We want to sell a six-axis robot arm that tends CNC machines. The customers are small turning shops that have three machines standing round one operator, who spends the shift swapping shafts. The arm must carry 10 kg, gripper included, and reach 1.45 m to the wrist centre. Chucks sit 1.0 to 1.2 m above the floor, and the wrist centre still has to get 1.25 m out at those heights. It arrives ready to set down on a bare concrete floor, on a patch of 2.0 by 1.2 m, and weighs no more than 450 kg complete. Half a turn between machines should take 1.5 s at most.

The first job is forged shaft blanks: 240 mm long, 2 kg, up to 76 mm across, with a 25 mm neck to hold them by. I want the finished part out and the new blank in on one visit to the chuck, placed within 0.2 mm each time. Customers will fit their own tools later, so the tool face has to be ISO 9409-1-40-4-M6. There is coolant mist and swarf about, so make it IP54. It runs from our existing control cabinet, which gives six 230 V servo outputs, 24 V and a serial link. The shop supplies air at 6 bar.

We'll build 1,500 a year. Works cost has to stay under 15,000 euros without the cabinet, or the customer hires another operator instead. We are gearbox and machine builders: we buy castings and motors and cut our own gears, but we can't grind teeth after hardening, and I won't pay for a machine that does.

---

**Getting 1.45 m to chuck height**

I split the reach into 150 mm from the turning axis to the shoulder, a 700 mm lower arm and a 600 mm forearm. The shoulder stands 486.5 mm above the robot's base face. With the base on the floor and a chuck at 1.2 m, the wrist centre gets 150 + √(1300² − 713²) = 1,237 mm out, just short of the 1,250 asked. A 450 mm pedestal lifts the shoulder to 936 mm, and the same sum gives 1,423 mm.

A cast pedestal would need its own pattern, so I weld the pedestal from S235 plate: a hollow box with 6 mm walls, a 12 mm foot and a 20 mm top, which is milled flat after welding. Square-tube floor beams with levelling screws reach out from it. Over the beam caps it covers 1.78 by 1.01 m.

**What the shoulder has to hold**

The worst steady case is the arm stretched out level. With estimated masses, axis 2 holds (35 × 0.35 + 24 × 0.7 + 22 × 1.1 + 10 × 1.45) × 9.81 = 665 N m: lower arm, elbow, forearm with wrist, and payload 150 mm beyond the wrist centre. Axis 3 holds about (22 × 0.4 + 10 × 0.75) × 9.81 = 160 N m.

A 2 kW servo gives 6.5 N m, so I need a reduction of a little over 100. Bought precision reducers would do it in a compact space, but a set for the large axes would take a big share of 15,000 euros, and we cut gears ourselves. A single spur stage is out: against a 13-tooth pinion at module 1, the wheel would be 1.4 m across. Two stages fit. They are 13 to 152 teeth at module 1, then 14 to 130 at module 2, which makes 108.6 to 1. After losses I count on 680 N m rated and 1,670 peak. Axes 1 and 2 share these gears, axles and motors. Axis 3 has the same scheme at 98.5 to 1 with 0.75 kW (225 N m rated), and axis 4 at 55.3 to 1 with 0.4 kW (58 N m).

The margin at the shoulder is only 15 N m, and each kilogram at the elbow costs 7. So the lower arm, elbow housing and wrist housing are aluminium A356. The base and frame, which the shoulder doesn't lift, are ductile iron. The forearm is iron too, a slender cast tube.

**Taking out the play without grinding**

With 0.03 mm of play at the output wheel's 130 mm pitch radius, the wrist moves 0.33 mm at full reach. That fails the 0.2 mm target, and teeth left as hardened have run-out as well. So the output-stage teeth taper along their width, each flank by 1 degree, and a spring pushes the intermediate shaft endwise until its pinion wedges into the wheel. The shaft slides 2 mm each way in needle bearings, between bronze thrust pads.

At peak torque the tooth force is 1,670 / 0.13 = 12.8 kN, and tan 1° of that is 224 N of thrust. The spring has to beat that over its whole travel. At the extended end it is still pressed in by 15 mm and gives about 15.7 N/mm × 15 mm = 236 N, and at mid-travel 267. One 2 mm shorter would fall to 204 N at that end and rely on tooth friction. A spring's usual tolerance can eat the 12 N in hand, so each must be checked for 224 N at 23 mm. The gears are 16MnCr5, hobbed and case-hardened, and hobbed thin by what they grow in the quench. The output wheels are 36 mm wide on axes 1 and 2.

Each output wheel sits on a hollow 42CrMo4 axle between two taper roller bearings. A shim ground to the measured gap sets their preload. The axle bores, 72 mm on axes 1 and 2 and 38 mm on axis 3, carry the cables. Eight M12 screws on a 96 mm circle join axle and arm: 8 × 60 kN × 0.12 × 48 mm = 2.8 kN m of grip against 1.67 kN m.

**A slim wrist**

Motors for axes 5 and 6 would be simplest in the wrist. But moving two 1.3 kg motors from the elbow out to there adds 2.6 × 0.6 × 9.81 = 15 N m at the shoulder, which is the whole margin. I put them in the elbow. Timing belts (24 to 72 teeth) drive two concentric shafts through the forearm. Each shaft turns a 3 to 1 bevel pair and a spur train from 12 to 68 teeth in one cheek of the wrist, 51 to 1 in all. Each idler sits on an eccentric pin in an eccentric bush, so that the play of both its meshes can be set at assembly.

**One visit to the chuck**

A single gripper would need two visits, so two pneumatic grippers stand on opposite faces of one carrier, 247 mm from axis 5. One takes the finished part, the hand turns over, and the other offers the blank. Each jaw presses with 330 N. At a friction of 0.1 that holds 66 N against a blank's 19 N, and the fingers' 90 degree vees make it 66 × √2 = 93 N. But inertia, swing and weight together pull with √(61² + 33² + 19²) = 72 N when the stretched arm starts at peak torque. With a blank in hand the controller holds axis 1 to 7.5 rad/s², which leaves about 45 N, half the grip. Axes 2 to 6 tug at the blank as well, so the controller adds up the pull of all six and the weight, and slows any move in which it would pass half the grip. Both limits have yet to be programmed. The hold has to be tested with all six moving. With one blank I estimate 13.5 N m at the wrist, and the second adds 1.95 × 9.81 × 0.247 = 4.7. Axis 5 is rated at 28.

**Turning a full circle, and stopping**

Three machines round the robot call for ±180 degrees. A fixed stop has width, so it can't allow a full 360. Instead, a pin in the frame pushes a dog on the base, which swings 22 degrees each way before it meets a polyurethane buffer. Shoulders on the lower arm meet two more such buffers. The stretched arm with its load and the frame has about 90 kg m² about axis 1, which at full speed is 90 × 3.14² / 2 = 444 J, before the motor's own rotor is counted. I size each buffer for 460 J. The rotor can use up that margin, and so can a drive that still pushes. The buffers and their abutments must be made larger before release, sized with the supplier's rotor inertia and the drive's push at peak torque. A crash has to be tested, and a buffer is renewed after one.

**Making it**

The large housings are sand cast, because cores can form their gear rooms and cable ways. That asks for 1.5 degrees of draft on most walls and 3 mm of stock on machined faces. The motor cover is a plain open shell and is die cast in A380. The two arm caps are alike and moulded in PC-ABS. Axles, shafts and wheels are turned, with ground seats. Brackets and lids are laser-cut sheet, folded where needed. Motors with resolvers and brakes, bearings, seals, belts, bevel gears, grippers and valves are bought.

**Cables and air**

Motor and resolver wires run inside, through the hollow axles, and are clamped once in each link so that the free lengths take the twist. The last of them end at the elbow, since motors 3 to 6 all sit there. From the frame, air and valve lines climb outside in a conduit to a valve box on the elbow, and a second conduit goes on to the gripper. A box at the rear of the base holds the plugs, the resolver board with its battery, and six brake-release buttons sunk in a guard.

**Assembly and service**

Wheels go onto their axles first. Each bearing stack is measured and its shim ground, then axle and intermediate shaft go into the housing and the gear cover closes. Motors 1 to 4 are pushed into mesh before their screws are tightened. The base is bolted to axle 1 and set on the pedestal, the lower arm goes onto axle 2, and the elbow, built on a bench, joins it. Gripper, harness, covers and oil follow, and the zero marks across each joint serve for calibration. With the belt pulleys off, the wrist and its shafts draw out forward as one unit.

**Check against the brief**

- Payload of 10 kg: to be tested. With the load's centre 85 mm beyond the flange, the shoulder holds an estimated 665 N m of its rated 680. The valve box and hoses on the elbow come on top and take up most of what is left, so there is no room for growth. The links must be weighed, and the elbow lightened if the sum passes 680. Gripper and two blanks make up about 8 of the 10 kg.
- Reach: met, 1.45 m at most and 1.42 m at the worst chuck height, against 1.25.
- Half turn in 1.5 s: to be tested. The stretched arm takes 90 × 3.14 / 1,670 = 0.17 s to reach 180 deg/s, so I expect 1.2 s, or 1.4 s with a blank in hand. The motor then turns at 3,260 rpm, above its rated 2,940, and axis 6 needs 3,900, so top speed must be agreed with the supplier. The 1.4 s is for axis 1 alone: with the arm stretched it takes up nearly all of the half grip that the controller allows, so axes that move along with it slow the turn, perhaps past 1.5 s. It has to be timed with a blank in hand and all six moving; if it is too slow, the grippers must hold harder.
- Placing within 0.2 mm: missed as drawn. The wrist is the risk, because each tooth is 0.03 mm thin. The 0.06 mm of play in a mesh, at its 42.5 mm wheel radius, becomes 0.35 mm at the gripper, and the idler's two meshes make that 0.70, before the eccentrics take any up. They can close a mesh only as far as its tightest spot, and the run-out of unground teeth leaves play elsewhere. Before release the wrist's gear trains must be changed to take out this play; the shares of the bevel gears and of the straight-toothed motor stages have to be worked out, and the placing tested. The model doesn't have this change yet, nor the larger buffers and abutments.
- Mass under 450 kg: met at 376 kg. My link-by-link estimate comes out higher, near 400, so the first one gets weighed.
- Floor patch: met, 1.78 by 1.01 m of the 2.0 by 1.2. Setting down on bare concrete stays open: the foot has to be anchored to the concrete, and the buyer must be asked whether the floor may be drilled.
- Tool face: met, ISO 9409-1-40-4-M6.
- IP54: to be tested. Lip seals, O-rings, gaskets and sealant close the joints.
- Cabinet and air: the kinds match, with 230 V motors, 24 V brakes and valves, a serial link and a 6 mm air inlet. Current isn't shown: the cabinet's ratings must be compared with 7 A (17 peak) for the largest motors and 2.6 A at 24 V.
- Works cost: not costed. Our own spur gears, unground teeth and parts shared between axes 1 and 2 serve it. Parts and hours have to be priced for 1,500 a year, against the 15,000 euros.

The harness is a wearing part. At the ends of the ranges of axes 3 to 6 the outside conduits bend tighter than I would like, so they need longer loops. Axis 5 has only a small rubber damper at its ends, which won't stop a powered run-in, and axes 4 and 6 have no stop but the controller's limits. All three still need stops or safety-rated limits, and axis 3's rubber-ringed post must be sized for a run-in.

design.py (build123d, millimetres) builds the pieces and their assembly, and ends with product, the parts list, where each made piece names the folder of its shop programs. Its other words: bodies: what moves as one, the first standing still; joins: how the copies of a body hold; joints: a tree, each at 0 in the pose drawn; stops: copies that meet at the end of a range; couples: gears, screws, belts and cables; followers: pushed along until they touch; order: each copy with the way it comes from, and how far; show: about six seconds of the product at work; stands: false if it is held, hung or bolted down; mounted: what a wall, door or bench holds; yearly: how many are made in a year; spec: the ratings, loads, sizes and flows of such a product; drives: what moves each axis; tools: tool points with their payload; harnesses: wires and cables with their ends, holds and runs, cut to length. Part 1 of 5:

FILE: design.py
"""Six-axis machine-tending robot, 10 kg at 1.45 m, on its pedestal with a double gripper."""

import math
from collections import defaultdict, namedtuple
from contextlib import contextmanager
from functools import cache
from types import SimpleNamespace as Sizes

from build123d import *


def polar(radius, angle, centre=(0, 0)):
    return (centre[0] + radius * math.cos(math.radians(angle)), centre[1] + radius * math.sin(math.radians(angle)))


def bolt_circle(diameter, count, start=0, centre=(0, 0)):
    return [polar(diameter / 2, start + 360 * k / count, centre) for k in range(count)]


def oblong(u0, u1, v0, v1, r):
    """The corners of a rectangle. An outline is a list of corner circles (u, v, radius), anticlockwise; a hollow corner has a negative radius."""
    return [(u1 - r, v0 + r, r), (u1 - r, v1 - r, r), (u0 + r, v1 - r, r), (u0 + r, v0 + r, r)]


class View:
    """Coordinates on a link: a spot (u, v) across an axis, and a level along it."""

    def __init__(self, u, v, w, origin=(0, 0, 0)):
        self.u, self.v, self.w, self.origin = Vector(u), Vector(v), Vector(w), Vector(origin)

    def point(self, spot=(0, 0), level=0):
        return self.origin + self.u * spot[0] + self.v * spot[1] + self.w * level

    def plane(self, level=0):
        return Plane(self.point(level=level), x_dir=self.u, z_dir=self.u.cross(self.v))

    def seat(self, spot=(0, 0), level=0, way=1, turn=0):
        """The place of a round piece: its z along the axis (way 1) or against it, its x turned from u toward v."""
        return Plane(self.point(spot, level), x_dir=self.point(polar(1, turn)) - self.origin, z_dir=self.w * way).location


X, Y, Z = Vector(1, 0, 0), Vector(0, 1, 0), Vector(0, 0, 1)  # on each link: forward, left, up
PLAN, SIDE, END = View(X, Y, Z), View(X, Z, Y), View(Y, Z, X)
CENTRE = (0, 0)

# ---------------------------------------------------------------- axes

SHOULDER_OUT, SHOULDER_UP = 150, 486.5
LOWER_ARM, FOREARM, WRIST = 700, 600, 65
POSE = (166, -4, 36, -106, 94, 0)
RANGES = ((-180, 180), (-90, 120), (-245, 65), (-200, 200), (-115, 115), (-400, 400))
SPEEDS = (180, 180, 185, 385, 400, 460)

# ---------------------------------------------------------------- shop standards

STOCK = 3  # on the machined faces of castings
DRAFT = 1.5
LEAD = 0.8  # lead-in of seats and shaft ends
SLIP = 0.03  # a spigot is so much smaller than its bore
PRESS = 0.03  # interference of small press fits and of roller bearings
SNUG, LIGHT_SNUG = 0.012, 0.008  # of ball bearings, and of those up to 15 mm bore; the deep-groove ones have clearance C3
BOND = 0.02  # play of a seat that takes retaining compound
GASKET, GASKET_SHEET = 1, 1.2  # a flat gasket as squeezed, and as cut
SQUEEZE = (GASKET_SHEET - GASKET) / 2  # on each of its faces
MOTOR_O_RING = Sizes(cord=2, room=1.5)  # under each motor's pilot
SHIFT = 0.3  # profile shift of the pinions; their mates have the opposite
BACKLASH = 0.03  # off each straight tooth, for the run-out that the quench leaves; the motor's seat, two eccentrics or a shim set each mesh
WEDGE = 1  # degrees by which each flank of an output stage leans along its width
LEAD_CORRECTION = 0.04  # likewise on the pinions of motors 1 and 2: their shafts bend by as much under the rated load
OUTPUT_PINION, MOTOR_PINION = 14, 13  # teeth
MARK = Sizes(d=3, depth=1.5)  # a pair of these stands in line across each joint at its zero
PITCH = {2.5: 0.45, 3: 0.5, 4: 0.7, 5: 0.8, 6: 1, 8: 1.25, 10: 1.5, 12: 1.75, 14: 1.5, 16: 2, 25: 1.5}  # M14 and M25 are fine, for plugs and fittings
CLEARANCE = {3: 3.4, 4: 4.5, 5: 5.5, 6: 6.6, 8: 9, 10: 11, 12: 13.5, 16: 17.5}
HEAD = {3: (5.5, 2.5), 4: (7, 3), 5: (8.5, 4), 6: (10, 5), 8: (13, 6), 10: (16, 8), 12: (18, 10), 16: (24, 14)}  # ISO 4762: head, key

# ---------------------------------------------------------------- drives of axes 1 to 4
# Levels run along the hollow axle, from the face of the link that is bolted to it.

Taper = namedtuple("Taper", "name bore outside width cup grams")
Ring = namedtuple("Ring", "bore outside width")
Key = namedtuple("Key", "width height length sunk")  # DIN 6885 A
# wedge: the teeth thicken along z, or if negative thin; even: how far from the middle of their width they have their nominal size
Gear = namedtuple("Gear", "module teeth shift wedge even", defaults=[0, 0])
Motor = namedtuple("Motor", "square length cap flange pilot nose shaft shaft_length bolts bolt socket neck", defaults=[None])  # neck: diameter and length
Socket = namedtuple("Socket", "d depth pin pin_at")  # in a motor's shaft, for a plug-in pinion

LARGE = Sizes(
    bore=72, spigot=6, collar=132, seat=120, length=178, bolt=12, bolt_circle=96, thread=26, dowel=10, shrink=0.09,
    near=Taper("32924", 120, 165, 29, 23, 1800), near_at=23, near_seal=Ring(120, 140, 12), near_seal_at=7,
    far=Taper("32922", 110, 150, 25, 20, 1250), far_at=135, far_seal=Ring(110, 130, 12), far_seal_at=163, wall=180,
    wheel_at=77, wheel_width=36, key=Key(12, 8, 28, 5), needle=Ring(20, 26, 20), mouth=36,
    pad=24, step_width=17, step_key=Key(6, 6, 14, 3.5), screw=8, rim=18, puller=16,
)  # fmt: skip
SMALL = Sizes(
    bore=38, spigot=5, collar=84, seat=72, length=110, bolt=8, bolt_circle=58, thread=18, dowel=6, shrink=0.07,
    near=Taper("32915", 75, 105, 20, 16, 520), near_at=17, near_seal=Ring(75, 90, 8), near_seal_at=5,
    far=Taper("32913", 65, 90, 17, 14, 320), far_at=82, far_seal=Ring(65, 80, 8), far_seal_at=100, wall=112,
    wheel_at=41, wheel_width=24, key=Key(8, 7, 20, 4), needle=Ring(15, 21, 12), mouth=28,
    pad=19, step_width=11, step_key=Key(5, 5, 10, 3), screw=6, rim=13, puller=12,
)  # fmt: skip
# 2 kW, flange IEC 60072 FF115. Its front bearing sits in the end of a neck, close behind the pinion.
BIG_MOTOR = Motor(108, 138, 36, 10, 95, 3, 28, 56, 115, 8, Socket(11, 26, 4, 18), (62, 34))
MID_MOTOR = Motor(80, 125, 30, 8, 70, 3, 14, 16, 90, 6, Socket(8, 16, 3, 10))  # 0.75 kW, servo flange 80
FOREARM_MOTOR = Motor(60, 92, 26, 8, 50, 3, 14, 24, 70, 5, MID_MOTOR.socket)  # 0.4 kW, servo flange 60
WRIST_MOTOR = FOREARM_MOTOR._replace(shaft_length=30, socket=None)  # 0.2 kW
MOTOR_FLAT = 0.5  # on a shaft that carries a pulley
MOTOR_SEAMS, MOTOR_LID = (22, 120), Sizes(outline=oblong(-18, 18, 72, 108, 4), proud=4)  # the big motor's end shields, and the lid over its terminals
# An intermediate shaft slides so far each way, until its end meets a seated thrust pad; that makes up for 0.19 mm of centre distance in all.
FLOAT = 2
CLEAR = FLOAT + 1  # beside its teeth, to wheels, motor shafts and machined faces
CAST_CLEAR = FLOAT + 4  # to raw ones
OVERHANG = 1  # of the pinion's thin end beyond its wheel, and of each journal beyond its needle bearing
PAD = Sizes(thick=2, nose=8, reach=0.5, play=0.17, tight=0.06)  # one is pressed in; the other slides on the spring, as far as a shoulder
# The springs wedge the output stages, and even at the extended end of the float outweigh the teeth's thrust at peak torque: 236 against 224 N on axes 1 and 2, 128 against 118 on axis 3, 40 against 37 on axis 4.
SPRING = Sizes(name="Preload spring", wire=2.5, outside=21, coils=4, free=38, fitted=21)
ELBOW_SPRING = Sizes(name="Elbow spring", wire=1.9, outside=16, coils=3.5, free=26.5, fitted=15)
WAVE_SPRING = Sizes(name="Wave spring", inside=12, outside=16, free=16, fitted=6, rate=5)
# Bearings, axle and case are measured, and each shim is ground to the gap found (0.7 to 1.3) plus the preload, of which a warm elbow loses 0.03.
SHIM, SHIM_BLANK, PRELOAD = 1, 1.5, 0.08
MOTOR_PLAY = 0.3  # round a motor's pilot: it is pushed into mesh before its screws are tightened


def train(view, stack, slow, fast, shaft_angle, motor_angle, **more):
    """Two spur stages. slow, fast: (module, teeth) of the output and the intermediate wheel."""
    shaft = polar(slow[0] * (slow[1] + OUTPUT_PINION) / 2, shaft_angle)
    motor_spot = polar(fast[0] * (fast[1] + MOTOR_PINION) / 2, motor_angle, shaft)
    return Sizes(
        view=view, stack=stack, shaft=shaft, motor_spot=motor_spot, shaft_angle=shaft_angle, motor_angle=motor_angle,
        wheel=Gear(*slow, -SHIFT, -WEDGE), pinion=Gear(slow[0], OUTPUT_PINION, SHIFT, WEDGE, (OVERHANG - CLEAR) / 2),
        step=Gear(*fast, -SHIFT), motor_pinion=Gear(fast[0], MOTOR_PINION, SHIFT, LEAD_CORRECTION * (stack is LARGE)), **more,
    )  # fmt: skip


BASE_TOP = 125
ARM_FACE = -150  # both joint faces of the lower arm
FOREARM_FACE = 190
# way: 1 where the intermediate wheel lies beyond the output wheel, -1 where it lies on the cover's side
TRAIN_1 = train(View(X, Y, Z, (0, 0, BASE_TOP)), LARGE, (2, 130), (1, 152), 157.5, 200, way=1, joint=75, floor=135, motor=BIG_MOTOR, motor_at=192, throat=80, spring=SPRING, screws=12, first_screw=0.25)
TRAIN_2 = train(View(X, Z, Y, (SHOULDER_OUT, ARM_FACE, SHOULDER_UP)), LARGE, (2, 130), (1, 152), -74, -60, way=-1, joint=57, floor=117, motor=BIG_MOTOR, motor_at=133, throat=80, spring=SPRING, screws=12, first_screw=0.4)
TRAIN_3 = train(View(X, Z, Y, (0, ARM_FACE, 0)), SMALL, (1.5, 118), (0.8, 152), 222, 112, way=1, joint=38, floor=80, motor=MID_MOTOR, motor_at=98, throat=22, spring=ELBOW_SPRING, screws=8, first_screw=0.75)
TRAIN_4 = train(View(Y, Z, -X, (FOREARM_FACE, 0, 0)), SMALL, (1.5, 94), (0.8, 107), -38, 60, way=1, joint=38, floor=80, motor=FOREARM_MOTOR, motor_at=106, throat=22, spring=WAVE_SPRING, screws=8, first_screw=0.25)
# Outlines of the gear rooms; their walls stand stack.rim outside.
TRAIN_1.room = [(0, 0, 138), (*TRAIN_1.shaft, 83), (*TRAIN_1.motor_spot, 48)]
TRAIN_2.room = [(0, 0, 138), (*TRAIN_2.shaft, 83), (*TRAIN_2.motor_spot, 50)]
TRAIN_3.room = [(0, 0, 95), (*TRAIN_3.shaft, 64)]
TRAIN_4.room = [(0, 0, 77), (*TRAIN_4.shaft, 46), (*TRAIN_4.motor_spot, 21)]
# Holes that lighten the output wheels: places, diameter
TRAIN_1.lightening, TRAIN_3.lightening, TRAIN_4.lightening = (bolt_circle(196, 12, 15), 38), (bolt_circle(130, 12, 15), 24), (bolt_circle(112, 12, 15), 15)
PLUG = Sizes(thread=14, length=12, head=19, collar=3, ring=1.5, seat=21)  # DIN 908 on a ring DIN 7603
BLEED_RING = Ring(6.2, 10, 1)  # DIN 7603

# ---------------------------------------------------------------- pedestal

PEDESTAL = Sizes(height=450, front=255, rear=-300, half=255, top=20, top_blank=22, wall=6, inset=12, slope=200, foot=12, brim=70)
ANCHORS = [(x, side * 285) for side in (1, -1) for x in (-470, -180, 110)]
BEAM = Sizes(side=80, wall=4, lift=45, cross_at=190, cross=560, long_from=420, long=1000, stub=90, cap=4, foot_at=90)
NUT_M12 = 10.8  # one is welded under the beam, a second locks the levelling screw

# ---------------------------------------------------------------- base

BASE_DRUM = [(0, -STOCK), (205, -STOCK), (198, 94, 24), (112, 110, 6), (108, BASE_TOP + STOCK), (0, BASE_TOP + STOCK)]
BASE_DOME = [(0, 16), (192, 16, 8), (187, 83, 14), (100, 94), (0, 94)]
BASE = Sizes(rear=-300, half=130, height=116, floor=16, wall=14, foot=32, ear=37, hatch=190, recess=224, recess_depth=9, bolt_seat=97, lid=2)
BASE_BOLTS = [(203, 0), (-245, 205), (-245, -205)]  # M16, the rear two through guide sleeves
BASE_RIB = Sizes(plan=[(-205, 188, 12), (-148, 151, -12), (-132, 122, 8), (-80, 164, 16)], slope=[(-226, 20), (0, 20), (0, 84), (-135, 84, 30)])
BASE_NICHE = Sizes(angle=103, back=180, half=21)  # one on each side of the drum
BASE_CLAMPS = [(x, side * y) for x, y in ((-265, 158), (-190, 216), (206, 27)) for side in (1, -1)]  # holes that hold it on the mill
SLEEVE = Ring(17.5, 25, 20)
BOX = Sizes(rear=-408, half=128, bottom=2, top=115, corner=18, wall=5, lid=12, panel=4, port=(-386, 0), port_seat=112)  # the black connector box; a screw on top shuts the port of its leak test

# ---------------------------------------------------------------- frame

FRAME_PARTING = -38
CASE_1 = [(0, 0, 157), (-133, 55, 100), (-255, 88, 30), (-258, FRAME_PARTING, 30), (-255, -62, 30), (0, 0, 157), (128, FRAME_PARTING, 32)]
CASE_1_TOP = 274
MOTOR_DECK = [(-114, FRAME_PARTING, 14), (-117, 76, 14), (-270.5, 76, 14), (-273, FRAME_PARTING, 14)]
DECK_BLEND = Sizes(section=[(-48, 268), (-48, 286), (-51.5, 286), (-53, 274.5, 9), (-66, 272), (-66, 268)], span=(-268, -118))
DRUM_BACK = -22
CABLE_HOUSE = [(SHOULDER_OUT, SHOULDER_UP, 94), (-62, 362, 32), (-70, 304, 24), (108, 304, 24), (162, 358, -30)]
CABLE_HOUSE_SIDES = (-70, 100)
CABLE_HOUSE_WALL, CABLE_HOUSE_BACK = 14, -24
FRAME_COVER = Sizes(height=24, wall=5, screws=7)
LIFTING_EYE = Sizes(spot=polar(182, 148), outside=34, bore=30, half=12)
FILLER_BLOCK = oblong(66, 124, 590, 646, 8)
MOTOR_COVER = Sizes(outline=[(284, 224, 14), (284, 330, 14), (281, 351, -5), (264, 372, 12), (198, 372, 12), (181, 351, -5), (178, 330, 14), (178, 224, 14)], end=172, wall=4, lug=6, ribs=(306, 324))
MOTOR_COVER_SCREWS = [(156, 300), (306, 270)]
MOTOR_2_PAD = [(282, 226, 17), (306, 270, 13), (284, 332, 15), (263, 371, 14), (180, 371, 14), (156, 300, 13), (180, 226, 17)]
FRAME_MOUNTS = [(-250, -73), (-175, -94)]  # M8 for extra load; drilled through, they first hold the casting on the mill
DECK = BASE_TOP + TRAIN_1.motor_at
FILLERS = [((-128, -22), DECK), ((100, -60), 644)]  # of gearboxes 1 and 2; a vent valve shuts each
VENT = Sizes(flats=17, hexagon=7, neck=9, cap=14, height=14)
# Gearbox 1 is filled, with both bleed screws out, until oil runs from the one above its upper taper bearing; the other airs its thrust pad.
# The oil swells into a chamber in the motor's deck
AIR_CHAMBER = Sizes(outline=[(-125, -28, 12), (-128, 48, 10), (-140, 60, 10), (-205, 36, 22), (-205, 18, 22), (-180, -28, 12)], roof=181, boss=40)
BLEEDS = [(SIDE, (0, BASE_TOP + LARGE.far_seal_at - 1.5), -84, -1), (PLAN, TRAIN_1.shaft, DECK, 1)]

# ---------------------------------------------------------------- lower arm

ARM_PARTING, ARM_OUTSIDE, ARM_WALL = -192, -236, 7
# along the arm, half width, inner face, outer face
ARM_ROWS = [(20, 76, -156, -231), (130, 71, -156, -230), (260, 65, -157, -229), (400, 61, -157, -228), (550, 59, -157, -228), (690, 60, -156, -230)]
# hubs: radius, distance from the joint face
ARM_FOOT = [(0, -STOCK), (86, -STOCK), (106, 8, 14), (108, 42), (105, 68, 30), (75, 86 + STOCK), (0, 86 + STOCK)]
ARM_FOOT_ROOM = [(0, 22), (96, 22, 10), (95, 63, 18), (59, 78), (59, 86 + STOCK), (0, 86 + STOCK)]
ARM_HEAD = [(0, -STOCK), (73, -STOCK), (77, 42), (75, 86 + STOCK), (0, 86 + STOCK)]
ARM_HEAD_ROOM = [(0, 16), (67, 16, 6), (68, 78, 5), (59, 78), (59, 86 + STOCK), (0, 86 + STOCK)]
CAP = Sizes(d=146, bore=124, height=9, wall=3, spigot=7, play=0.4, cord=3, gland=2.4, groove=4.2)  # an O-ring holds and seals it
ARM_PORT = Sizes(at=350, bore=52, pad=40, face=-154, screws=66, cover=80, thick=3)  # core hole on the inner side
ARM_CLIPS = Sizes(spots=[(12, 275), (12, 440)], face=-231, inner=-156)  # bosses for the outside conduit
ARM_LUG = Sizes(outline=oblong(-15, 15, LOWER_ARM - 108, LOWER_ARM - 72, 6), end=-138)  # meets the damper of axis 3
ARM_HEEL = Sizes(outline=[(-40, LOWER_ARM - 112, 6), (-40, LOWER_ARM - 20, 6), (-62, LOWER_ARM - 20, 6), (-80, LOWER_ARM - 62, 6)], sides=(-204, -159))
DAMPER, DAMPER_WASHER, DAMPER_BOSS = Ring(30, 42, 12), Ring(6.4, 35, 1.5), 36  # a rubber ring on a cast post, met just beyond the range
TRAIN_1.posts, TRAIN_2.posts, TRAIN_4.posts = [], [], []
TRAIN_3.posts, TRAIN_3.post_top = [(90, 0)], 4
BOLT_RING = 4  # steel under the heads of the arm's bolts

# ---------------------------------------------------------------- end stops of axes 1 and 2

# A block of polyurethane, 92 Shore A. Pressed to under half its length by 60 kN, it takes the 460 J of the stretched arm at full speed.
BUFFER = Sizes(width=40, height=36, length=50, corner=3, seat=8, screw=6)
# What turns about the pivot swings so far to each side of its middle; then its flank meets a buffer, at reach from the pivot and at level.
# out: the way in which the buffers' abutments rise from their casting.
Stop = namedtuple("Stop", "view pivot middle swing flank reach level out")
# A pin in the frame swings a dog on the base against a buffer
STOP_ANGLE = 17
STOP_PIN = Sizes(spot=polar(225, 180 + STOP_ANGLE), d=36, ends=(4, 130), screw=8, screw_seat=140)
STOP_DOG = Sizes(length=108, width=22, hub=38, thick=35)
STOP_SCREW = Sizes(d=16, shoulder=60, thread=12, stud=18, head=24, height=11, key=8)  # ISO 7379
STOP_SEAT = BASE_TOP + STOP_DOG.thick - STOP_SCREW.height + 0.5 - STOP_SCREW.shoulder
STOP_1 = Stop(PLAN, polar(124, STOP_ANGLE), STOP_ANGLE, 22, STOP_DOG.width / 2, 58, BASE_TOP + STOP_DOG.thick / 2, 1)
STOP_SHELF = Sizes(outline=[(100, -50, 8), (164, -58, 8), (164, 58, 8), (128, 128, 8), (84, 112, 8)], top=BASE_TOP - 4, boss=24, abutment=34)
STOP_2 = Stop(TRAIN_2.view, CENTRE, 90 - sum(RANGES[1]) / 2, 145, 0, 136, -18, -1)
ARM_SHOULDERS = Sizes(angle=38, root=100, tip=160, run_out=(52, 205), face=-151.5)  # they meet the buffers 2 degrees beyond the range

# ---------------------------------------------------------------- elbow

ELBOW_PARTING, ELBOW_RIM = -68, -54
ELBOW_FRONT = FOREARM_FACE - TRAIN_4.joint
ELBOW_PLATE = [(200, -113, 30), (200, 78, 30), (-72, 18, 90), (*TRAIN_3.shaft, 79)]  # ends at ELBOW_FRONT
ELBOW_LUGS, LUG_WAYS = [(125, 115), (-123, 100), (-163, -45), (-20, -151), (125, -150)], (-90, -58, 6, 90, 90)
ELBOW_CLAMPS = (0, 1, 5)
HOOD = Sizes(side=132, wall=4, edge=16, bevel=((78, 108), (132, 56)), notch=(-86, -56, 44), lug=10)
BLISTERS = Sizes(spots=[polar(85, angle, ELBOW_PLATE[2]) for angle in (150, 178)], radius=9, end=30)  # on the cover's tail
NOSE_PLATE = [(0, 0, 92), (-50, -123, 20), (114, -121, 18), (112, 48, 20), (72, 85, 20), (-50, 88, 20)]
ELBOW_PAD = Sizes(rows=[[(-140, 10), (-135, 30), (-130, 50)], [(-106, 76), (-88, 86)]], radius=11, face=ELBOW_PARTING - 8)  # M6 for the dress pack
VALVE_PAD = Sizes(top=116, holes=[(-34, -96), (34, -96), (0, -80)])

# ---------------------------------------------------------------- belts of axes 5 and 6

BELT = Sizes(pitch=3, width=9, teeth=117, centres=100.9, back=0.8, land=0.4, depth=1.1)  # HTD 3M
MOTOR_PULLEY = Sizes(teeth=24, bore=14, hub=24, hub_length=14)
PULLEY_5, PULLEY_6 = Sizes(teeth=72, bore=20, hub=36, hub_length=7, screw_at=13.5, screw_seat=4), Sizes(teeth=72, bore=10, hub=24, hub_length=8)
PULLEY_WIDTH, PULLEY_FLANGE = 13, 1.2
BELT_5, BELT_6 = Sizes(angle=-97, level=59), Sizes(angle=-60, level=45)  # level: the pulleys' rear flange
BRACKET = Sizes(face=40, thick=4, foot=34, reach=142, bottom=-133, top=-52, floor=-54, screws=[(62, -123), (62, -62)])

# ---------------------------------------------------------------- forearm and wrist

WRIST_FACE = 419
FOREARM_SKIN = [(74, FOREARM_FACE), (74, 206, 10), (54, 246, 70), (46, 399, 4), (50, 403), (50, 407), (65, 407), (65, WRIST_FACE)]
FOREARM_ROOM = [(60, 207, 4), (47, 244, 60), (39.5, 398), (39, 399)]
FOREARM_JOINT = Sizes(spigot=90, depth=4, bore=78, circle=115, screws=6, flange=10, bolt_seat=205)
CROSS_SHAFT = (-105, 0)  # seen from axis 5
CHEEK = [(0, 0, 58), (*CROSS_SHAFT, 62)]
CHEEK_ROOM = [(0, 0, 47), (-50, 47, -11), (*CROSS_SHAFT, 50), (-50, -47, -11)]
CHEEK_SCREWS = [(u, side * v) for u, v in (polar(51.7, 26), polar(51.7, 82), (-50, 48), polar(55.5, 85, CROSS_SHAFT), polar(55.5, 148, CROSS_SHAFT)) for side in (1, -1)]  # they clamp the sealant all round
FORK = Sizes(gap=36, floor=47, face=59, cover=71, plug=69.5, throat=57, bridge=5.5)
WRIST_BULB = [(0, WRIST_FACE - 2 * STOCK), (64.5, WRIST_FACE - 2 * STOCK), (74, 476, 150), (50, 560), (0, 560)]

# ---------------------------------------------------------------- wrist gearing

Bevel = namedtuple("Bevel", "module teeth mate face back hub bore key")  # stock gears with plain through bores; back: from the cones' apex
BEVEL_KEY = Key(4, 4, 8, 2.5)
BEVEL_WHEEL_5, BEVEL_PINION_5 = Bevel(1.5, 60, 20, 9, 30, 28, 12, BEVEL_KEY), Bevel(1.5, 20, 60, 9, 60, 26, 14, None)
BEVEL_WHEEL_6, BEVEL_PINION_6 = Bevel(1.5, 45, 15, 8, 30, 28, 12, BEVEL_KEY), Bevel(1.5, 15, 45, 8, 35.5, 16, 8, Key(2, 2, 8, 1.2))
MITRE = Bevel(2, 18, 18, 7, 23, 28, 12, BEVEL_KEY)
BEVEL_SHIM = 0.5  # picked in steps of 0.02, to set the play of each bevel pair
CROSS_PINION, IDLER_GEAR, WRIST_WHEEL = Gear(1.25, 12, SHIFT), Gear(1.25, 45, -SHIFT), Gear(1.25, 68, SHIFT)
# The idler stands beside the line of its two mates, on an eccentric pin in an eccentric bush. Their throws stand at an angle:
# turned together they set the play of both meshes, turned apart they share it out between the two. One nut locks both.
IDLER_SPANS = [IDLER_GEAR.module * (IDLER_GEAR.teeth + mate.teeth) / 2 for mate in (WRIST_WHEEL, CROSS_PINION)]
IDLER_ANGLE = 180 - math.degrees(math.acos((CROSS_SHAFT[0] ** 2 + IDLER_SPANS[0] ** 2 - IDLER_SPANS[1] ** 2) / (-2 * CROSS_SHAFT[0] * IDLER_SPANS[0])))
IDLER = polar(IDLER_SPANS[0], IDLER_ANGLE)
ECCENTRIC = Sizes(throw=0.6, angle=60, shank=10, collar=24, shoulder=61, bush=14, flange=26, seat=67, nut_at=69, stud=8, end=75, slot=2.5)
IDLER_SEAT, IDLER_SHANK = (polar(ECCENTRIC.throw, angle, IDLER) for angle in (0, ECCENTRIC.angle))
IDLER_O_RING = Sizes(cord=1.5, room=1.15, gland=18)  # under the pin's collar
SPUR = (49, 58)  # the spur trains lie between these distances from the middle plane
BALLS = {
    "688": Ring(8, 16, 5), "608": Ring(8, 22, 7), "16004": Ring(20, 42, 8), "6902": Ring(15, 28, 7),
    "6004": Ring(20, 42, 12), "7905": Ring(25, 42, 9), "71809": Ring(45, 58, 7),
}  # fmt: skip
SHAFT_NEEDLE = Ring(10, 14, 10)
TILT_SEAL, FLANGE_SEAL, OUTER_SHAFT_SEAL, INNER_SHAFT_SEAL = Ring(45, 52, 4), Ring(30, 42, 6), Ring(24, 35, 7), Ring(10, 14, 3)
TILT = Sizes(barrel=36, half=34, nose=33.5, face=42, room=41, bore=40, pilot=31, screws=26, lock_at=28.5, lock_tip=18.5)
CARTRIDGE = Sizes(spigot=48, flange=51, end=54, screws=58, bearings=(MITRE.back + BEVEL_SHIM, 38), preload=0.01)
LOCKING_SCREW = Sizes(d=5, length=16, dog=3.5, point=2.5)  # ISO 4028
TILT_SHIM = Ring(45.1, 49, 0.5)  # picked to the gap found plus 0.03, it preloads the two bearings of axis 5
TOOL_FLANGE = Sizes(d=50, thick=10, centring=25, depth=6, circle=40)  # ISO 9409-1-40-4-M6

# ---------------------------------------------------------------- gripper and valve box

ADAPTER = Sizes(neck=58, d=80, length=32, flange=10, circle=67)
GRIPPER_ARM = Sizes(d=50, length=110, flange=8, screws=[(11, 0), (-11, 0)])
CARRIER = Sizes(length=76, width=80, thick=30, middle=40, clamp=29, slant=255)
GRIPPER = Sizes(length=96, width=48, height=50, foot=72, foot_height=8, stroke=10, opens=8.5, screws=[(x, y) for x in (21, -21) for y in (31, -31)], ports=[(12, 17), (-12, 17)])
FINGER = [(8, 0), (42, 0), (42, 10, 2), (19, 10, 3), (30, 48, 20), (13, 96, 2), (7, 96, 2), (7, 60.7), (17.7, 50, 3), (8, 40.3)]
FINGER_WIDTH, FINGER_SCREWS, FINGER_VEE = 20, [(5, 36), (-5, 36)], 50
BLANK = [(62, -50), (25, 45), (42, 112), (76, 120)]  # the flanged shaft that it carries
BLANK_START, BLANK_HOLLOWS = -120, [(48, -120, -65), (28, 60, 120)]  # its ends are hollow
VALVE_BOX = Sizes(half=52, sides=(-143, -53), height=115, sheet=2, tray=4, boss=10, inlet=(-100, 150), outlet=(-26, -100))
VALVES = Sizes(rear=-26, front=10, height=44, feet=[(-13, -130), (-2, -130)], sides=(-136, -66))
CONDUIT_ARM = Sizes(end=(190, 10), thick=6, screws=[(28, -104), (28, -70)])

# ---------------------------------------------------------------- electrics and what holds the cables

HEAVY = Sizes(length=58, width=43, flange=80, base=28, hood=44, insert=14, spots=[(54, 44), (-30, 44)], screws=[(u, v) for u in (35, -35) for v in (16, -16)])  # size 6 B
SIGNAL_SOCKET, AIR_INLET = (-84, 36), (-84, 62)
BOARD = 1.6
MEASURING_BOARD = Sizes(length=94, width=58, middle=(-53, 75), holes=[(-43, 25), (-43, -25), (26, 25), (26, -25)], notch=(-8, 10, 18))  # the battery's screw is reached through the notch
BRAKE_BOARD = Sizes(length=164, width=24, middle=(8, 84), holes=[(-77, 0), (77, 0)], notch=None, buttons=[62 - 20 * k for k in range(6)])
POST = Sizes(flats=5.5, height=12, stud=6)  # M3 standoff
BATTERY = Sizes(length=52, screw=(-52, 49))
EARTH = Sizes(spot=(-6, 29), washer=Ring(5.3, 10, 0.6), lug=0.8)  # on the base's rear wall
CLAMP = Sizes(bore=28, band=2.8, width=15, legs=2, screw=22.5)
FITTING = Sizes(thread=25, length=11, flats=34, nose=32, bore=20)
# Where the cables of motors 1 and 2 leave the frame: each has a tight hole of its own, given as (offset, the cable's diameter).
BUSH = Sizes(holes={"motor": (4, 9), "resolver": (-6, 5)}, outside=24, length=20, tight=2.4, spot=(28, 340), walls=(-93.2, 131))
TIE = Sizes(screw=13, height=27)  # on the cable bracket
BASE_TIE = Sizes(spot=(-235, 28), level=BASE.floor, turn=-90, bundle=25)
FRAME_TIE = Sizes(spot=(34, 362), level=CABLE_HOUSE_BACK, turn=-25, bundle=25)
ARM_TIE = Sizes(spot=(11, ARM_PORT.at), level=-214, turn=0, bundle=18)
ELBOW_TIE = Sizes(spot=(20, 60), level=84, turn=125, bundle=18)
FRAME_OUTLET = Sizes(spot=(-45, 348), face=-69)
FOREARM_CLAMP = Sizes(angle=120, radius=88, thick=3, screw=(-11, 32), wall=62, slant=240)


# ================================================================ shapes


def outline(corners, grow=0):
    """The face inside a line that is drawn taut round corner circles, on the XY plane."""
    circles = [(u, v, r + grow) for u, v, r in corners]
    if len(circles) == 1:
        return Face(Wire.make_circle(circles[0][2], Plane(origin=circles[0][:2])))
    following = circles[1:] + circles[:1]
    normals = [math.degrees(math.atan2(b[1] - a[1], b[0] - a[0]) - math.acos((a[2] - b[2]) / math.dist(a[:2], b[:2]))) for a, b in zip(circles, following)]
    edges = []
    for k, (a, b) in enumerate(zip(circles, following)):
        before, after = normals[k - 1], normals[k]
        sweep = (after - before) % 360 if a[2] > 0 else -((before - after) % 360)
        if a[2]:
            edges.append(Edge.make_three_point_arc(*(polar(a[2], before + sweep * share, a) for share in (0, 0.5, 1))))
        edges.append(Edge.make_line(polar(a[2], after, a), polar(b[2], after, b)))
    return Face(Wire(edges))


def polygon(points):
    """Corner circles of a polygon whose points are (u, v), or (u, v, radius) where it is rounded."""
    if sum(a[0] * b[1] - a[1] * b[0] for a, b in zip(points, points[1:] + points[:1])) < 0:
        points = points[::-1]
    corners = []
    for before, here, after in zip(points[-1:] + points, points, points[1:] + points[:1]):
        arrive, leave = (Vector(here[:2]) - Vector(before[:2])).normalized(), (Vector(after[:2]) - Vector(here[:2])).normalized()
        sine = arrive.cross(leave).Z
        radius = math.copysign(here[2], sine) if len(here) > 2 else 0
        centre = Vector(here[:2]) + (leave - arrive) * (radius / sine if radius else 0)
        corners.append((centre.X, centre.Y, radius))
    return corners


def rim_spots(corners, grow, count, start=0.0):
    """Evenly spaced places for screws along an outline."""
    wire = outline(corners, grow).outer_wire()
    return [(round(p.X, 1), round(p.Y, 1)) for p in (wire.position_at((k + start) / count) for k in range(count))]


def prism(view, corners, start, end, grow=0):
    return Solid.extrude(view.plane(start) * outline(corners, grow), view.w * (end - start))


def tapered(view, corners, start, end, edge=0, grow=0, angle=DRAFT):
    """An outline drawn from level start to level end with draft, its far edge rounded."""
    way = view.w * math.copysign(1, end - start)
    with BuildPart() as pad:
        add(prism(view, corners, start, end, grow))
        draft([f for f in pad.faces() if abs(f.normal_at().dot(way)) < 0.5], Plane(view.point(level=start), z_dir=way), angle)
        if edge:
            fillet(pad.faces().sort_by(Axis((0, 0, 0), way))[-1].edges(), edge)
    return pad.part


def parted(view, corners, low, parting, high, edges=(0, 0), grow=0, angle=DRAFT):
    """An outline drafted both ways from a parting."""
    return tapered(view, corners, parting, low, edges[0], grow, angle) + tapered(view, corners, parting, high, edges[1], grow, angle)


def turned(profile, seat=Location()):
    """A profile of (radius, z) or (radius, z, corner radius), revolved about the z of its seat."""
    return Solid.revolve(Plane.XZ * outline(polygon(list(profile))), 360, Axis.Z).moved(seat)


def stepped(start, steps, inside=False, lead=LEAD):
    """The profile of a shaft or bore from z = start: steps of (diameter, z at its end), each outer corner chamfered."""
    sign, points = -1 if inside else 1, []
    for k, (d, end) in enumerate(steps):
        rises = [sign * (d - steps[n][0]) / 2 if 0 <= n < len(steps) else 3 * lead for n in (k - 1, k + 1)]
        first, last = (min(lead, rise / 2) if rise > 0.5 else 0 for rise in rises)
        points += [(d / 2 - sign * first, start), (d / 2, start + first)] if first else [(d / 2, start)]
        points += [(d / 2, end - last), (d / 2 - sign * last, end)] if last else [(d / 2, end)]
        start = end
    return points


def lathed(outer, inner=None):
    """A round piece from its outer and inner profile, both with z rising."""
    return turned(outer + (inner[::-1] if inner else [(0, outer[-1][1]), (0, outer[0][1])]))


def rod(view, spot, d, start, end):
    return prism(view, [(*spot, d / 2)], start, end)


# ================================================================ machined features
# A piece lists them once; its function cuts them, and its program is written from the same list.


class Flat(namedtuple("Flat", "view corners level out band beside", defaults=[0, None])):
    """The stock on a pad, or on a rim as wide as band, faced down to level. out: 1 or -1, the way the face looks; beside: outlines of higher metal that stays."""

    @property
    def outward(self):
        return self.view.w * self.out

    def solids(self):
        span = self.level, self.level + self.out * (STOCK + 2)
        spared = [prism(self.view, corners, *span) for corners in self.beside or ()]
        if self.band:
            spared.append(prism(self.view, self.corners, *span, -self.band - 0.5))
        return (prism(self.view, self.corners, *span, 0.5 if self.beside is None or self.band else 3) - spared).solids()


class Sunk:
    @property
    def outward(self):
        return self.view.w * math.copysign(1, self.top - self.bottom)


class Pocket(Sunk, namedtuple("Pocket", "view corners top bottom")):
    def solids(self):
        return [prism(self.view, self.corners, self.top, self.bottom)]


class Bore(Sunk, namedtuple("Bore", "view spot top steps cored lead", defaults=[False, LEAD])):
    """Seats in line: steps of (diameter, level of the shoulder), narrowing from the mouth at level top."""

    @property
    def bottom(self):
        return self.steps[-1][1]

    @property
    def way(self):
        return math.copysign(1, self.bottom - self.top)

    def solids(self):
        mouth = self.steps[0][0] / 2 + self.lead
        profile, depth = [(0, -0.5), (mouth + 0.5 * bool(self.lead), -0.5)], self.lead
        for d, level in self.steps:
            profile += [(d / 2, depth), (d / 2, depth := abs(level - self.top))]
        return [turned(profile + [(0, depth)], self.view.seat(self.spot, self.top, self.way))]

    def core(self, beyond=-STOCK):
        """The sand that leaves stock in the seats; it ends so far beyond the last shoulder."""
        profile, depth = [(0, -2 * STOCK)], -2 * STOCK
        for d, level in self.steps:
            end = abs(level - self.top) + (beyond if level == self.steps[-1][1] else -STOCK)
            if end > depth:
                profile += [(d / 2 - STOCK, depth), (d / 2 - STOCK - (end - depth) * math.tan(math.radians(DRAFT)), depth := end)]
        return turned(profile + [(0, depth)], self.view.seat(self.spot, self.top, self.way))


class Holes(Sunk, namedtuple("Holes", "view spots d top bottom kind through", defaults=["drilled", False])):
    """kind: drilled, spotted, reamed, tapped, or flat (a counterbore or spot face). Blind ones run on into the drill's point."""

    @property
    def drill(self):
        return {"tapped": self.d - PITCH.get(self.d, 0), "reamed": self.d - 0.2}.get(self.kind, self.d)

    @property
    def run_on(self):
        return 0 if self.through else {"tapped": 3 * PITCH.get(self.d, 0), "reamed": 1.5}.get(self.kind, 0)

    def solids(self):
        depth = abs(self.bottom - self.top)
        point = 0 if self.through or self.kind == "flat" else self.drill / 2 / math.tan(math.radians(59 if self.kind == "spotted" else 70))
        profile = [(0, 0), (self.d / 2, 0), (self.d / 2, depth)]
        if self.run_on:
            profile += [(self.drill / 2, depth), (self.drill / 2, depth + self.run_on)]
        hole = turned(profile + [(0, depth + self.run_on + point)])
        return [hole.moved(self.view.seat(spot, self.top, math.copysign(1, self.bottom - self.top))) for spot in self.spots]


def tapped(view, spots, d, top, bottom, through=False):
    return Holes(view, spots, d, top, bottom, "tapped", through)


def reamed(view, spots, d, top, bottom, through=False):
    return Holes(view, spots, d, top, bottom, "reamed", through)


def cleared(view, spots, screw, top, bottom):
    return Holes(view, spots, CLEARANCE[screw], top, bottom, through=True)


def sunk(view, spots, screw, top, bottom):
    """Room for the heads of cap screws."""
    return Holes(view, spots, HEAD[screw][0] + (1 if screw < 8 else 2), top, bottom, "flat")


def zero_mark(view, spot, level, out):
    return Holes(view, [spot], MARK.d, level + out * 0.5, level - out * MARK.depth, "spotted")


def machine(features):
    """Cuts the features from the part that is being built."""
    for feature in features:
        add(feature.solids(), mode=Mode.SUBTRACT)


# ================================================================ gear cases: what the four have in common


def joint_screws(t):
    return rim_spots(t.room, t.stack.rim / 2, t.screws, t.first_screw)


def joint_dowels(t):
    return rim_spots(t.room, t.stack.rim / 2, 2, (0.5 if t is TRAIN_3 else 1.5) / t.screws)


def motor_screws(motor, spot=CENTRE):
    return bolt_circle(motor.bolts, 4, 45, spot)


def teeth_span(t):
    """Levels between which pinion and intermediate wheel lie."""
    s = t.stack
    beyond = (OVERHANG, CLEAR + s.step_width)[:: t.way]
    return s.wheel_at - beyond[0], s.wheel_at + s.wheel_width + beyond[1]


def journal_length(s):
    return CLEAR + s.needle.width + OVERHANG


def needle_seat(t, way):
    """The seat of a needle bearing in the housing (way 1) or the cover (-1), and behind it that of a thrust pad, with or without a spring."""
    s, mouth = t.stack, teeth_span(t)[way > 0] + way * CLEAR
    pad_back = teeth_span(t)[way > 0] + way * (journal_length(s) + PAD.reach + PAD.thick)
    sprung = [(s.pad, pad_back + way * FLOAT), (t.spring.outside + 1, pad_back + way * t.spring.fitted)]
    pressed = [(s.pad - PAD.play - PAD.tight, pad_back + way * FLOAT)]
    return Bore(t.view, t.shaft, mouth, [(s.needle.outside - PRESS, mouth + way * s.needle.width), *(sprung if way == t.way else pressed)])


def sliding_room(t, way):
    """What is cut from the housing (way 1) or the cover (-1), so that pinion and intermediate wheel run clear over the whole float."""
    mouth, face = needle_seat(t, way).top, t.floor - STOCK if way > 0 else t.joint + STOCK
    if way != t.way:
        return [Holes(t.view, [t.shaft], t.stack.mouth, face, mouth, "flat")]
    if t is TRAIN_1:  # its room is cast wide enough
        return [Holes(t.view, [t.shaft], AIR_CHAMBER.boss + 4, face, mouth, "flat")]
    d = 2 * t.room[1][2]
    floor, wall = Bore(t.view, t.shaft, face, [(d - 2, mouth)], lead=0), Bore(t.view, t.shaft, t.joint, [(d, mouth)], cored=True, lead=0)
    return [floor, wall] if way > 0 else [floor]


def far_seat(t):
    s = t.stack
    return Bore(t.view, CENTRE, t.floor, [(s.far.outside - (PRESS if s is LARGE else s.shrink), s.far_at + s.far.width), (s.far_seal.outside, s.far_seal_at + s.far_seal.width), (s.far.bore + 4, s.wall + 1)], cored=True)


def near_seat(t):
    """Cups are shrunk into aluminium, so that they stay tight when it is warm. The shim behind this one sets the preload."""
    s = t.stack
    return Bore(t.view, CENTRE, t.joint, [(s.near.outside - s.shrink, s.near_at - SHIM), (s.near_seal.outside, s.near_seal_at), (s.near.bore + 4, 1)], cored=True)


def puller_notches(t):
    """A puller's hooks reach behind shim and cup here."""
    s = t.stack
    return Holes(t.view, bolt_circle(s.near.outside - s.puller - 1, 2, t.shaft_angle + 90), s.puller, s.near_at - SHIM, s.near_at - SHIM - 2.5, "flat")


def motor_seat(t):
    return Bore(t.view, t.motor_spot, t.motor_at, [(t.motor.pilot + MOTOR_PLAY, t.motor_at - t.motor.nose - MOTOR_O_RING.room)], lead=0.4)


def motor_throat(t):
    return Bore(t.view, t.motor_spot, t.motor_at, [(t.throat, t.floor - 1)], cored=t.motor is BIG_MOTOR, lead=0)


def gear_room(t):
    """The core of a gear room, with the bores that open from it."""
    with BuildPart() as room:
        add(tapered(t.view, t.room, t.joint - 3 * STOCK, t.floor, 4, angle=1))
        add(far_seat(t).core(0))
        if motor_throat(t).cored:
            add(tapered(t.view, [(*t.motor_spot, t.throat / 2 - STOCK)], t.floor - 1, t.motor_at - STOCK))
        if t is TRAIN_1:  # room over the intermediate wheel, and the air chamber round the boss of its bearing
            add(tapered(t.view, [(*t.shaft, t.room[1][2] - 1.5)], t.floor - 6, teeth_span(t)[1] + CAST_CLEAR, 2, angle=1))
            add(tapered(t.view, AIR_CHAMBER.outline, t.floor - 6, AIR_CHAMBER.roof, 4, angle=1))
            add(tapered(t.view, [(*t.shaft, AIR_CHAMBER.boss / 2)], t.motor_at, t.floor - 2, angle=1), mode=Mode.SUBTRACT)
        if t.motor is BIG_MOTOR:  # bosses under the motor's screws
            spots = motor_screws(t.motor, t.motor_spot)
            add([tapered(t.view, [(*spot, 12)], t.motor_at - 9, t.motor_at - 21, 2, angle=10) for spot in spots], mode=Mode.SUBTRACT)
    return room.part


def case_features(t, face):
    s = t.stack
    return [
        Flat(t.view, face, t.joint, -1, beside=[grown(t.room, -11)]),
        far_seat(t),
        *sliding_room(t, 1),
        needle_seat(t, 1),
        tapped(t.view, joint_screws(t), s.screw, t.joint, t.joint + 2.25 * s.screw),
        reamed(t.view, joint_dowels(t), s.screw, t.joint, t.joint + 9),
        motor_seat(t),
        motor_throat(t),
        tapped(t.view, motor_screws(t.motor, t.motor_spot), t.motor.bolt, t.motor_at, t.motor_at - 1.2 * t.motor.flange),
    ]


def plug_seat(view, spot, level, inside):
    return [Holes(view, [spot], PLUG.seat, level + math.copysign(2 * STOCK, level - inside), level, "flat"), tapped(view, [spot], PLUG.thread, level, inside, through=True)]


def oil_way(view, spot, level, depth):
    """A plug's hole through a thick wall."""
    return [Holes(view, [spot], PLUG.thread - PITCH[PLUG.thread], level, level - depth, through=True), tapped(view, [spot], PLUG.thread, level, level - 14)]


def stop_spot(stop, side, along, behind):
    """A spot by a buffer: so far outward from its middle, and so far behind its back."""
    angle = stop.middle + side * stop.swing
    return polar(stop.flank + BUFFER.length + behind, angle + side * 90, polar(stop.reach + along, angle, stop.pivot))


def buffer_view(stop, side):
    """Levels run out from the drafted face of the abutment."""
    origin, outward, behind = (stop.view.point(stop_spot(stop, side, *spot), stop.level) for spot in ((0, 0), (1, 0), (0, 1)))
    ahead, rise = polar(1, DRAFT)
    w = (origin - behind) * ahead + stop.view.w * stop.out * rise
    return View(outward - origin, w.cross(outward - origin), w, origin)


def abutment(stop, spots, foot):
    """Its outline passes through these spots at the level of the buffers' screws."""
    top = stop.level + stop.out * (BUFFER.height / 2 + 1.5)
    return tapered(stop.view, polygon([(*spot, 4) for spot in spots]), foot, top, 2, abs(stop.level - foot) * math.tan(math.radians(DRAFT)))


def buffer_holes(stop):
    return [tapped(buffer_view(stop, side), [CENTRE], BUFFER.screw, 0.5, -15) for side in (1, -1)]


def board_posts(board):
    return [(board.middle[0] + u, board.middle[1] + v) for u, v in board.holes]


def grown(corners, by):
    return [(u, v, r + by) for u, v, r in corners]


# ================================================================ base

BASE_TUNNEL = oblong(-BASE.half + 20, BASE.half - 20, BASE.floor, BASE.height - 11, 10)
BASE_PORT = oblong(8, 104, BASE.floor + 4, BASE.height - 15, 12)
BOX_SCREWS = [(side * (BOX.half - 11), z) for side in (1, -1) for z in (30, 88)]
HATCH_SCREWS = bolt_circle(206, 6, 30)


def base_niches(bottom, edge, grow=0):
    n = BASE_NICHE
    return [tapered(PLAN, oblong(n.back, 240, -n.half, n.half, 8), BASE.height, bottom, edge, grow).rotate(Axis.Z, side * n.angle) for side in (1, -1)]


@cache
def base_skin():
    with BuildPart() as skin:
        add(turned(BASE_DRUM))
        add(base_niches(BASE.foot + 2, 4), mode=Mode.SUBTRACT)
        add(tapered(PLAN, oblong(BASE.rear - STOCK - 1, -60, -BASE.half - 3, BASE.half + 3, 6), -STOCK, BASE.height, 5, angle=1))
        add(tapered(PLAN, oblong(BASE_BOLTS[0][0] - 24, 280, -42, 42, 16), BASE.height, BASE.foot + 2, 4), mode=Mode.SUBTRACT)
        add(tapered(PLAN, [(*BASE_BOLTS[0], BASE.ear), (130, 0, 70)], -STOCK, BASE.foot + 2, 6))
        add(tapered(PLAN, STOP_SHELF.outline, BASE_DOME[2][1], STOP_SHELF.top, 3))
        add(tapered(PLAN, [(*STOP_1.pivot, STOP_SHELF.boss)], BASE_DOME[-1][1], BASE_TOP + STOCK))
        for side in (1, -1):
            half, back = BUFFER.width / 2 + 2, STOP_SHELF.abutment
            add(abutment(STOP_1, [stop_spot(STOP_1, side, *spot) for spot in ((-half, 0), (half, 0), (half - 6, back), (-half, back))], BASE.foot))
        for side, bolt in zip((1, -1), BASE_BOLTS[1:]):
            add(tapered(PLAN, [(*bolt, BASE.ear), (-250, side * 110, 32), (-40, side * 150, 48)][::side], -STOCK, BASE.foot + 2, 6))
            rib = tapered(PLAN, [(x, side * y, r) for x, y, r in BASE_RIB.plan[::side]], BASE.foot - 8, BASE.height, angle=3)
            add(rib & prism(SIDE, polygon(BASE_RIB.slope), -250, 250))
    return skin.part


@cache
def base_room():
    with BuildPart() as room:
        add(turned(BASE_DOME))
        add(base_niches(0, 0, BASE.wall - 2), mode=Mode.SUBTRACT)
        add(tapered(PLAN, oblong(BASE_BOLTS[0][0] - 38, 280, -56, 56, 28), BASE.height, 0), mode=Mode.SUBTRACT)
        add(tapered(PLAN, [(*STOP_1.pivot, STOP_SHELF.boss - 4)], BASE.height, STOP_SEAT - STOP_SCREW.stud, 3), mode=Mode.SUBTRACT)
        add(prism(END, BASE_TUNNEL, BASE.rear + BASE.wall, -120))
        add(prism(END, BASE_PORT, BASE.rear - 10, -200))
        add(rod(PLAN, CENTRE, BASE.hatch, -10, 20))
        add(rod(PLAN, CENTRE, LARGE.bore - 2 * STOCK, 80, BASE_TOP + 10))
    return room.part


BASE_CUTS = [
    Flat(PLAN, [(32, 0, 212), (*BASE_BOLTS[1], 62), (*BASE_BOLTS[2], 62)], 0, -1),
    Bore(PLAN, CENTRE, 0, [(BASE.recess, BASE.recess_depth)], cored=BASE.hatch),
    Bore(PLAN, CENTRE, BASE.bolt_seat - STOCK, [(124, BASE.bolt_seat)], cored=LARGE.bore - 2 * STOCK, lead=0),
    tapped(PLAN, HATCH_SCREWS, 5, BASE.recess_depth, 17, through=True),
    sunk(PLAN, [BASE_TIE.spot], 6, 0, 7),
    cleared(PLAN, [BASE_TIE.spot], 6, 7, BASE.floor),
    *[Bore(PLAN, bolt, 0, [(SLEEVE.outside, SLEEVE.width - 3)]) for bolt in BASE_BOLTS[1:]],
    Flat(PLAN, [(0, 0, 110), (*STOP_1.pivot, STOP_SHELF.boss)], BASE_TOP, 1, beside=[]),
    Bore(PLAN, STOP_1.pivot, BASE_TOP, [(STOP_SCREW.d, STOP_SEAT)], lead=0.4),
    tapped(PLAN, [STOP_1.pivot], STOP_SCREW.thread, STOP_SEAT, STOP_SEAT - STOP_SCREW.stud, through=True),
    Bore(PLAN, CENTRE, BASE_TOP, [(LARGE.near.bore, BASE_TOP - LARGE.spigot), (LARGE.bore, BASE.bolt_seat - 1)], cored=LARGE.bore - 2 * STOCK),
    cleared(PLAN, bolt_circle(LARGE.bolt_circle, 8, 22.5), LARGE.bolt, BASE_TOP - LARGE.spigot, BASE.bolt_seat),
    reamed(PLAN, [(LARGE.bolt_circle / 2, 0)], LARGE.dowel, BASE_TOP - LARGE.spigot, BASE_TOP - LARGE.spigot - 13),
    Holes(PLAN, BASE_BOLTS, 34, BASE.foot + 8, BASE.foot, "flat"),
    *[Pocket(PLAN, oblong(BASE.rear - 21, BASE.rear, -150, 150, 10.4), z, BASE.height / 2) for z in (0, BASE.height)],
]
BASE_FIRST = [Holes(PLAN, BASE_CLAMPS, 7, -STOCK, BASE.foot + 4, through=True)]
BASE_LAST = [
    cleared(PLAN, BASE_BOLTS, 16, BASE.foot, 0),
    tapped(END, BOX_SCREWS, 6, BASE.rear, BASE.rear + 16),
    tapped(END, [BATTERY.screw], 6, BASE.rear, BASE.rear + BASE.wall, through=True),
    tapped(END, board_posts(MEASURING_BOARD), 3, BASE.rear, BASE.rear + 8),
    tapped(END, [EARTH.spot], 5, BASE.rear, BASE.rear + BASE.wall, through=True),
    zero_mark(SIDE, (0, BASE_TOP - 5), -110, -1),
    *buffer_holes(STOP_1),
]


def make_base():
    with BuildPart() as base:
        add(base_skin())
        add(base_room(), mode=Mode.SUBTRACT)
        machine(BASE_FIRST + BASE_CUTS + BASE_LAST)
    return base.part


BOX_OUTLINE = oblong(-BOX.half, BOX.half, BOX.bottom, BOX.top, BOX.corner)
BOX_FRONT, BOX_BACK = BASE.rear - GASKET, BOX.rear + BOX.panel
BOX_WINDOW = oblong(-97, 97, 21, 98, 12)
PANEL_OUTLINE = oblong(-110, 110, 13, 104, 8)
PANEL_SCREWS = [(side * 103, z) for side in (1, -1) for z in (22, 95)]

@cache
def connector_box_skin():
    return tapered(END, BOX_OUTLINE, BOX_FRONT + STOCK, BOX_BACK - STOCK, 12)


@cache
def connector_box_room():
    with BuildPart() as room:
        add(tapered(END, BOX_OUTLINE, BOX_FRONT + STOCK, BOX_BACK + BOX.lid, 5, -BOX.wall))
        for y, z in BOX_SCREWS:
            add(tapered(END, [(y, z, 10), (y * 1.1, z, 11)], BOX_BACK, BOX_FRONT + STOCK), mode=Mode.SUBTRACT)
        add(tapered(END, BOX_WINDOW, BOX_BACK + BOX.lid + 1, BOX_BACK - STOCK))
    return room.part


CONNECTOR_BOX_CUTS = [
    Flat(END, BOX_OUTLINE, BOX_FRONT, 1),
    cleared(END, BOX_SCREWS, 6, BOX_FRONT, BOX_FRONT - 50),
    Flat(END, BOX_OUTLINE, BOX_BACK, -1),
    sunk(END, BOX_SCREWS, 6, BOX_BACK, BOX_BACK + 16),
    cleared(END, BOX_SCREWS, 6, BOX_BACK + 16, BOX_FRONT - 48),
    tapped(END, PANEL_SCREWS, 4, BOX_BACK, BOX_BACK + 8.2),
]
CONNECTOR_BOX_CUTS += [sunk(PLAN, [BOX.port], 4, BOX.top, BOX.port_seat), tapped(PLAN, [BOX.port], 4, BOX.port_seat, BOX.port_seat - BOX.wall, through=True)]


def make_connector_box():
    with BuildPart() as box:
        add(connector_box_skin())
        add(connector_box_room(), mode=Mode.SUBTRACT)
        machine(CONNECTOR_BOX_CUTS)
    return box.part


# ================================================================ frame

FRAME_COVER_SCREWS = rim_spots(CABLE_HOUSE, -CABLE_HOUSE_WALL / 2 - 3, FRAME_COVER.screws, 0.2)
MOTOR_2_SEAT = ARM_FACE + TRAIN_2.motor_at
SPRING_BOSS_2 = (SHOULDER_OUT + TRAIN_2.shaft[0], SHOULDER_UP + TRAIN_2.shaft[1])


def roofed(corners, bottom, top, edge):
    """An upright outline on the frame; its top and bottom fall away from the parting for draft."""
    fall = 200 * math.tan(math.radians(1))
    section = [(FRAME_PARTING + y, z) for y, z in ((0, bottom), (200, bottom + fall), (200, top - fall), (0, top), (-200, top - fall), (-200, bottom + fall))]
    with BuildPart() as block:
        add(prism(PLAN, corners, bottom - 1, top + 0.1))
        fillet(block.faces().sort_by(Axis.Z)[-1].edges(), edge)
        add(prism(END, polygon(section), -400, 400), mode=Mode.INTERSECT)
    return block.part
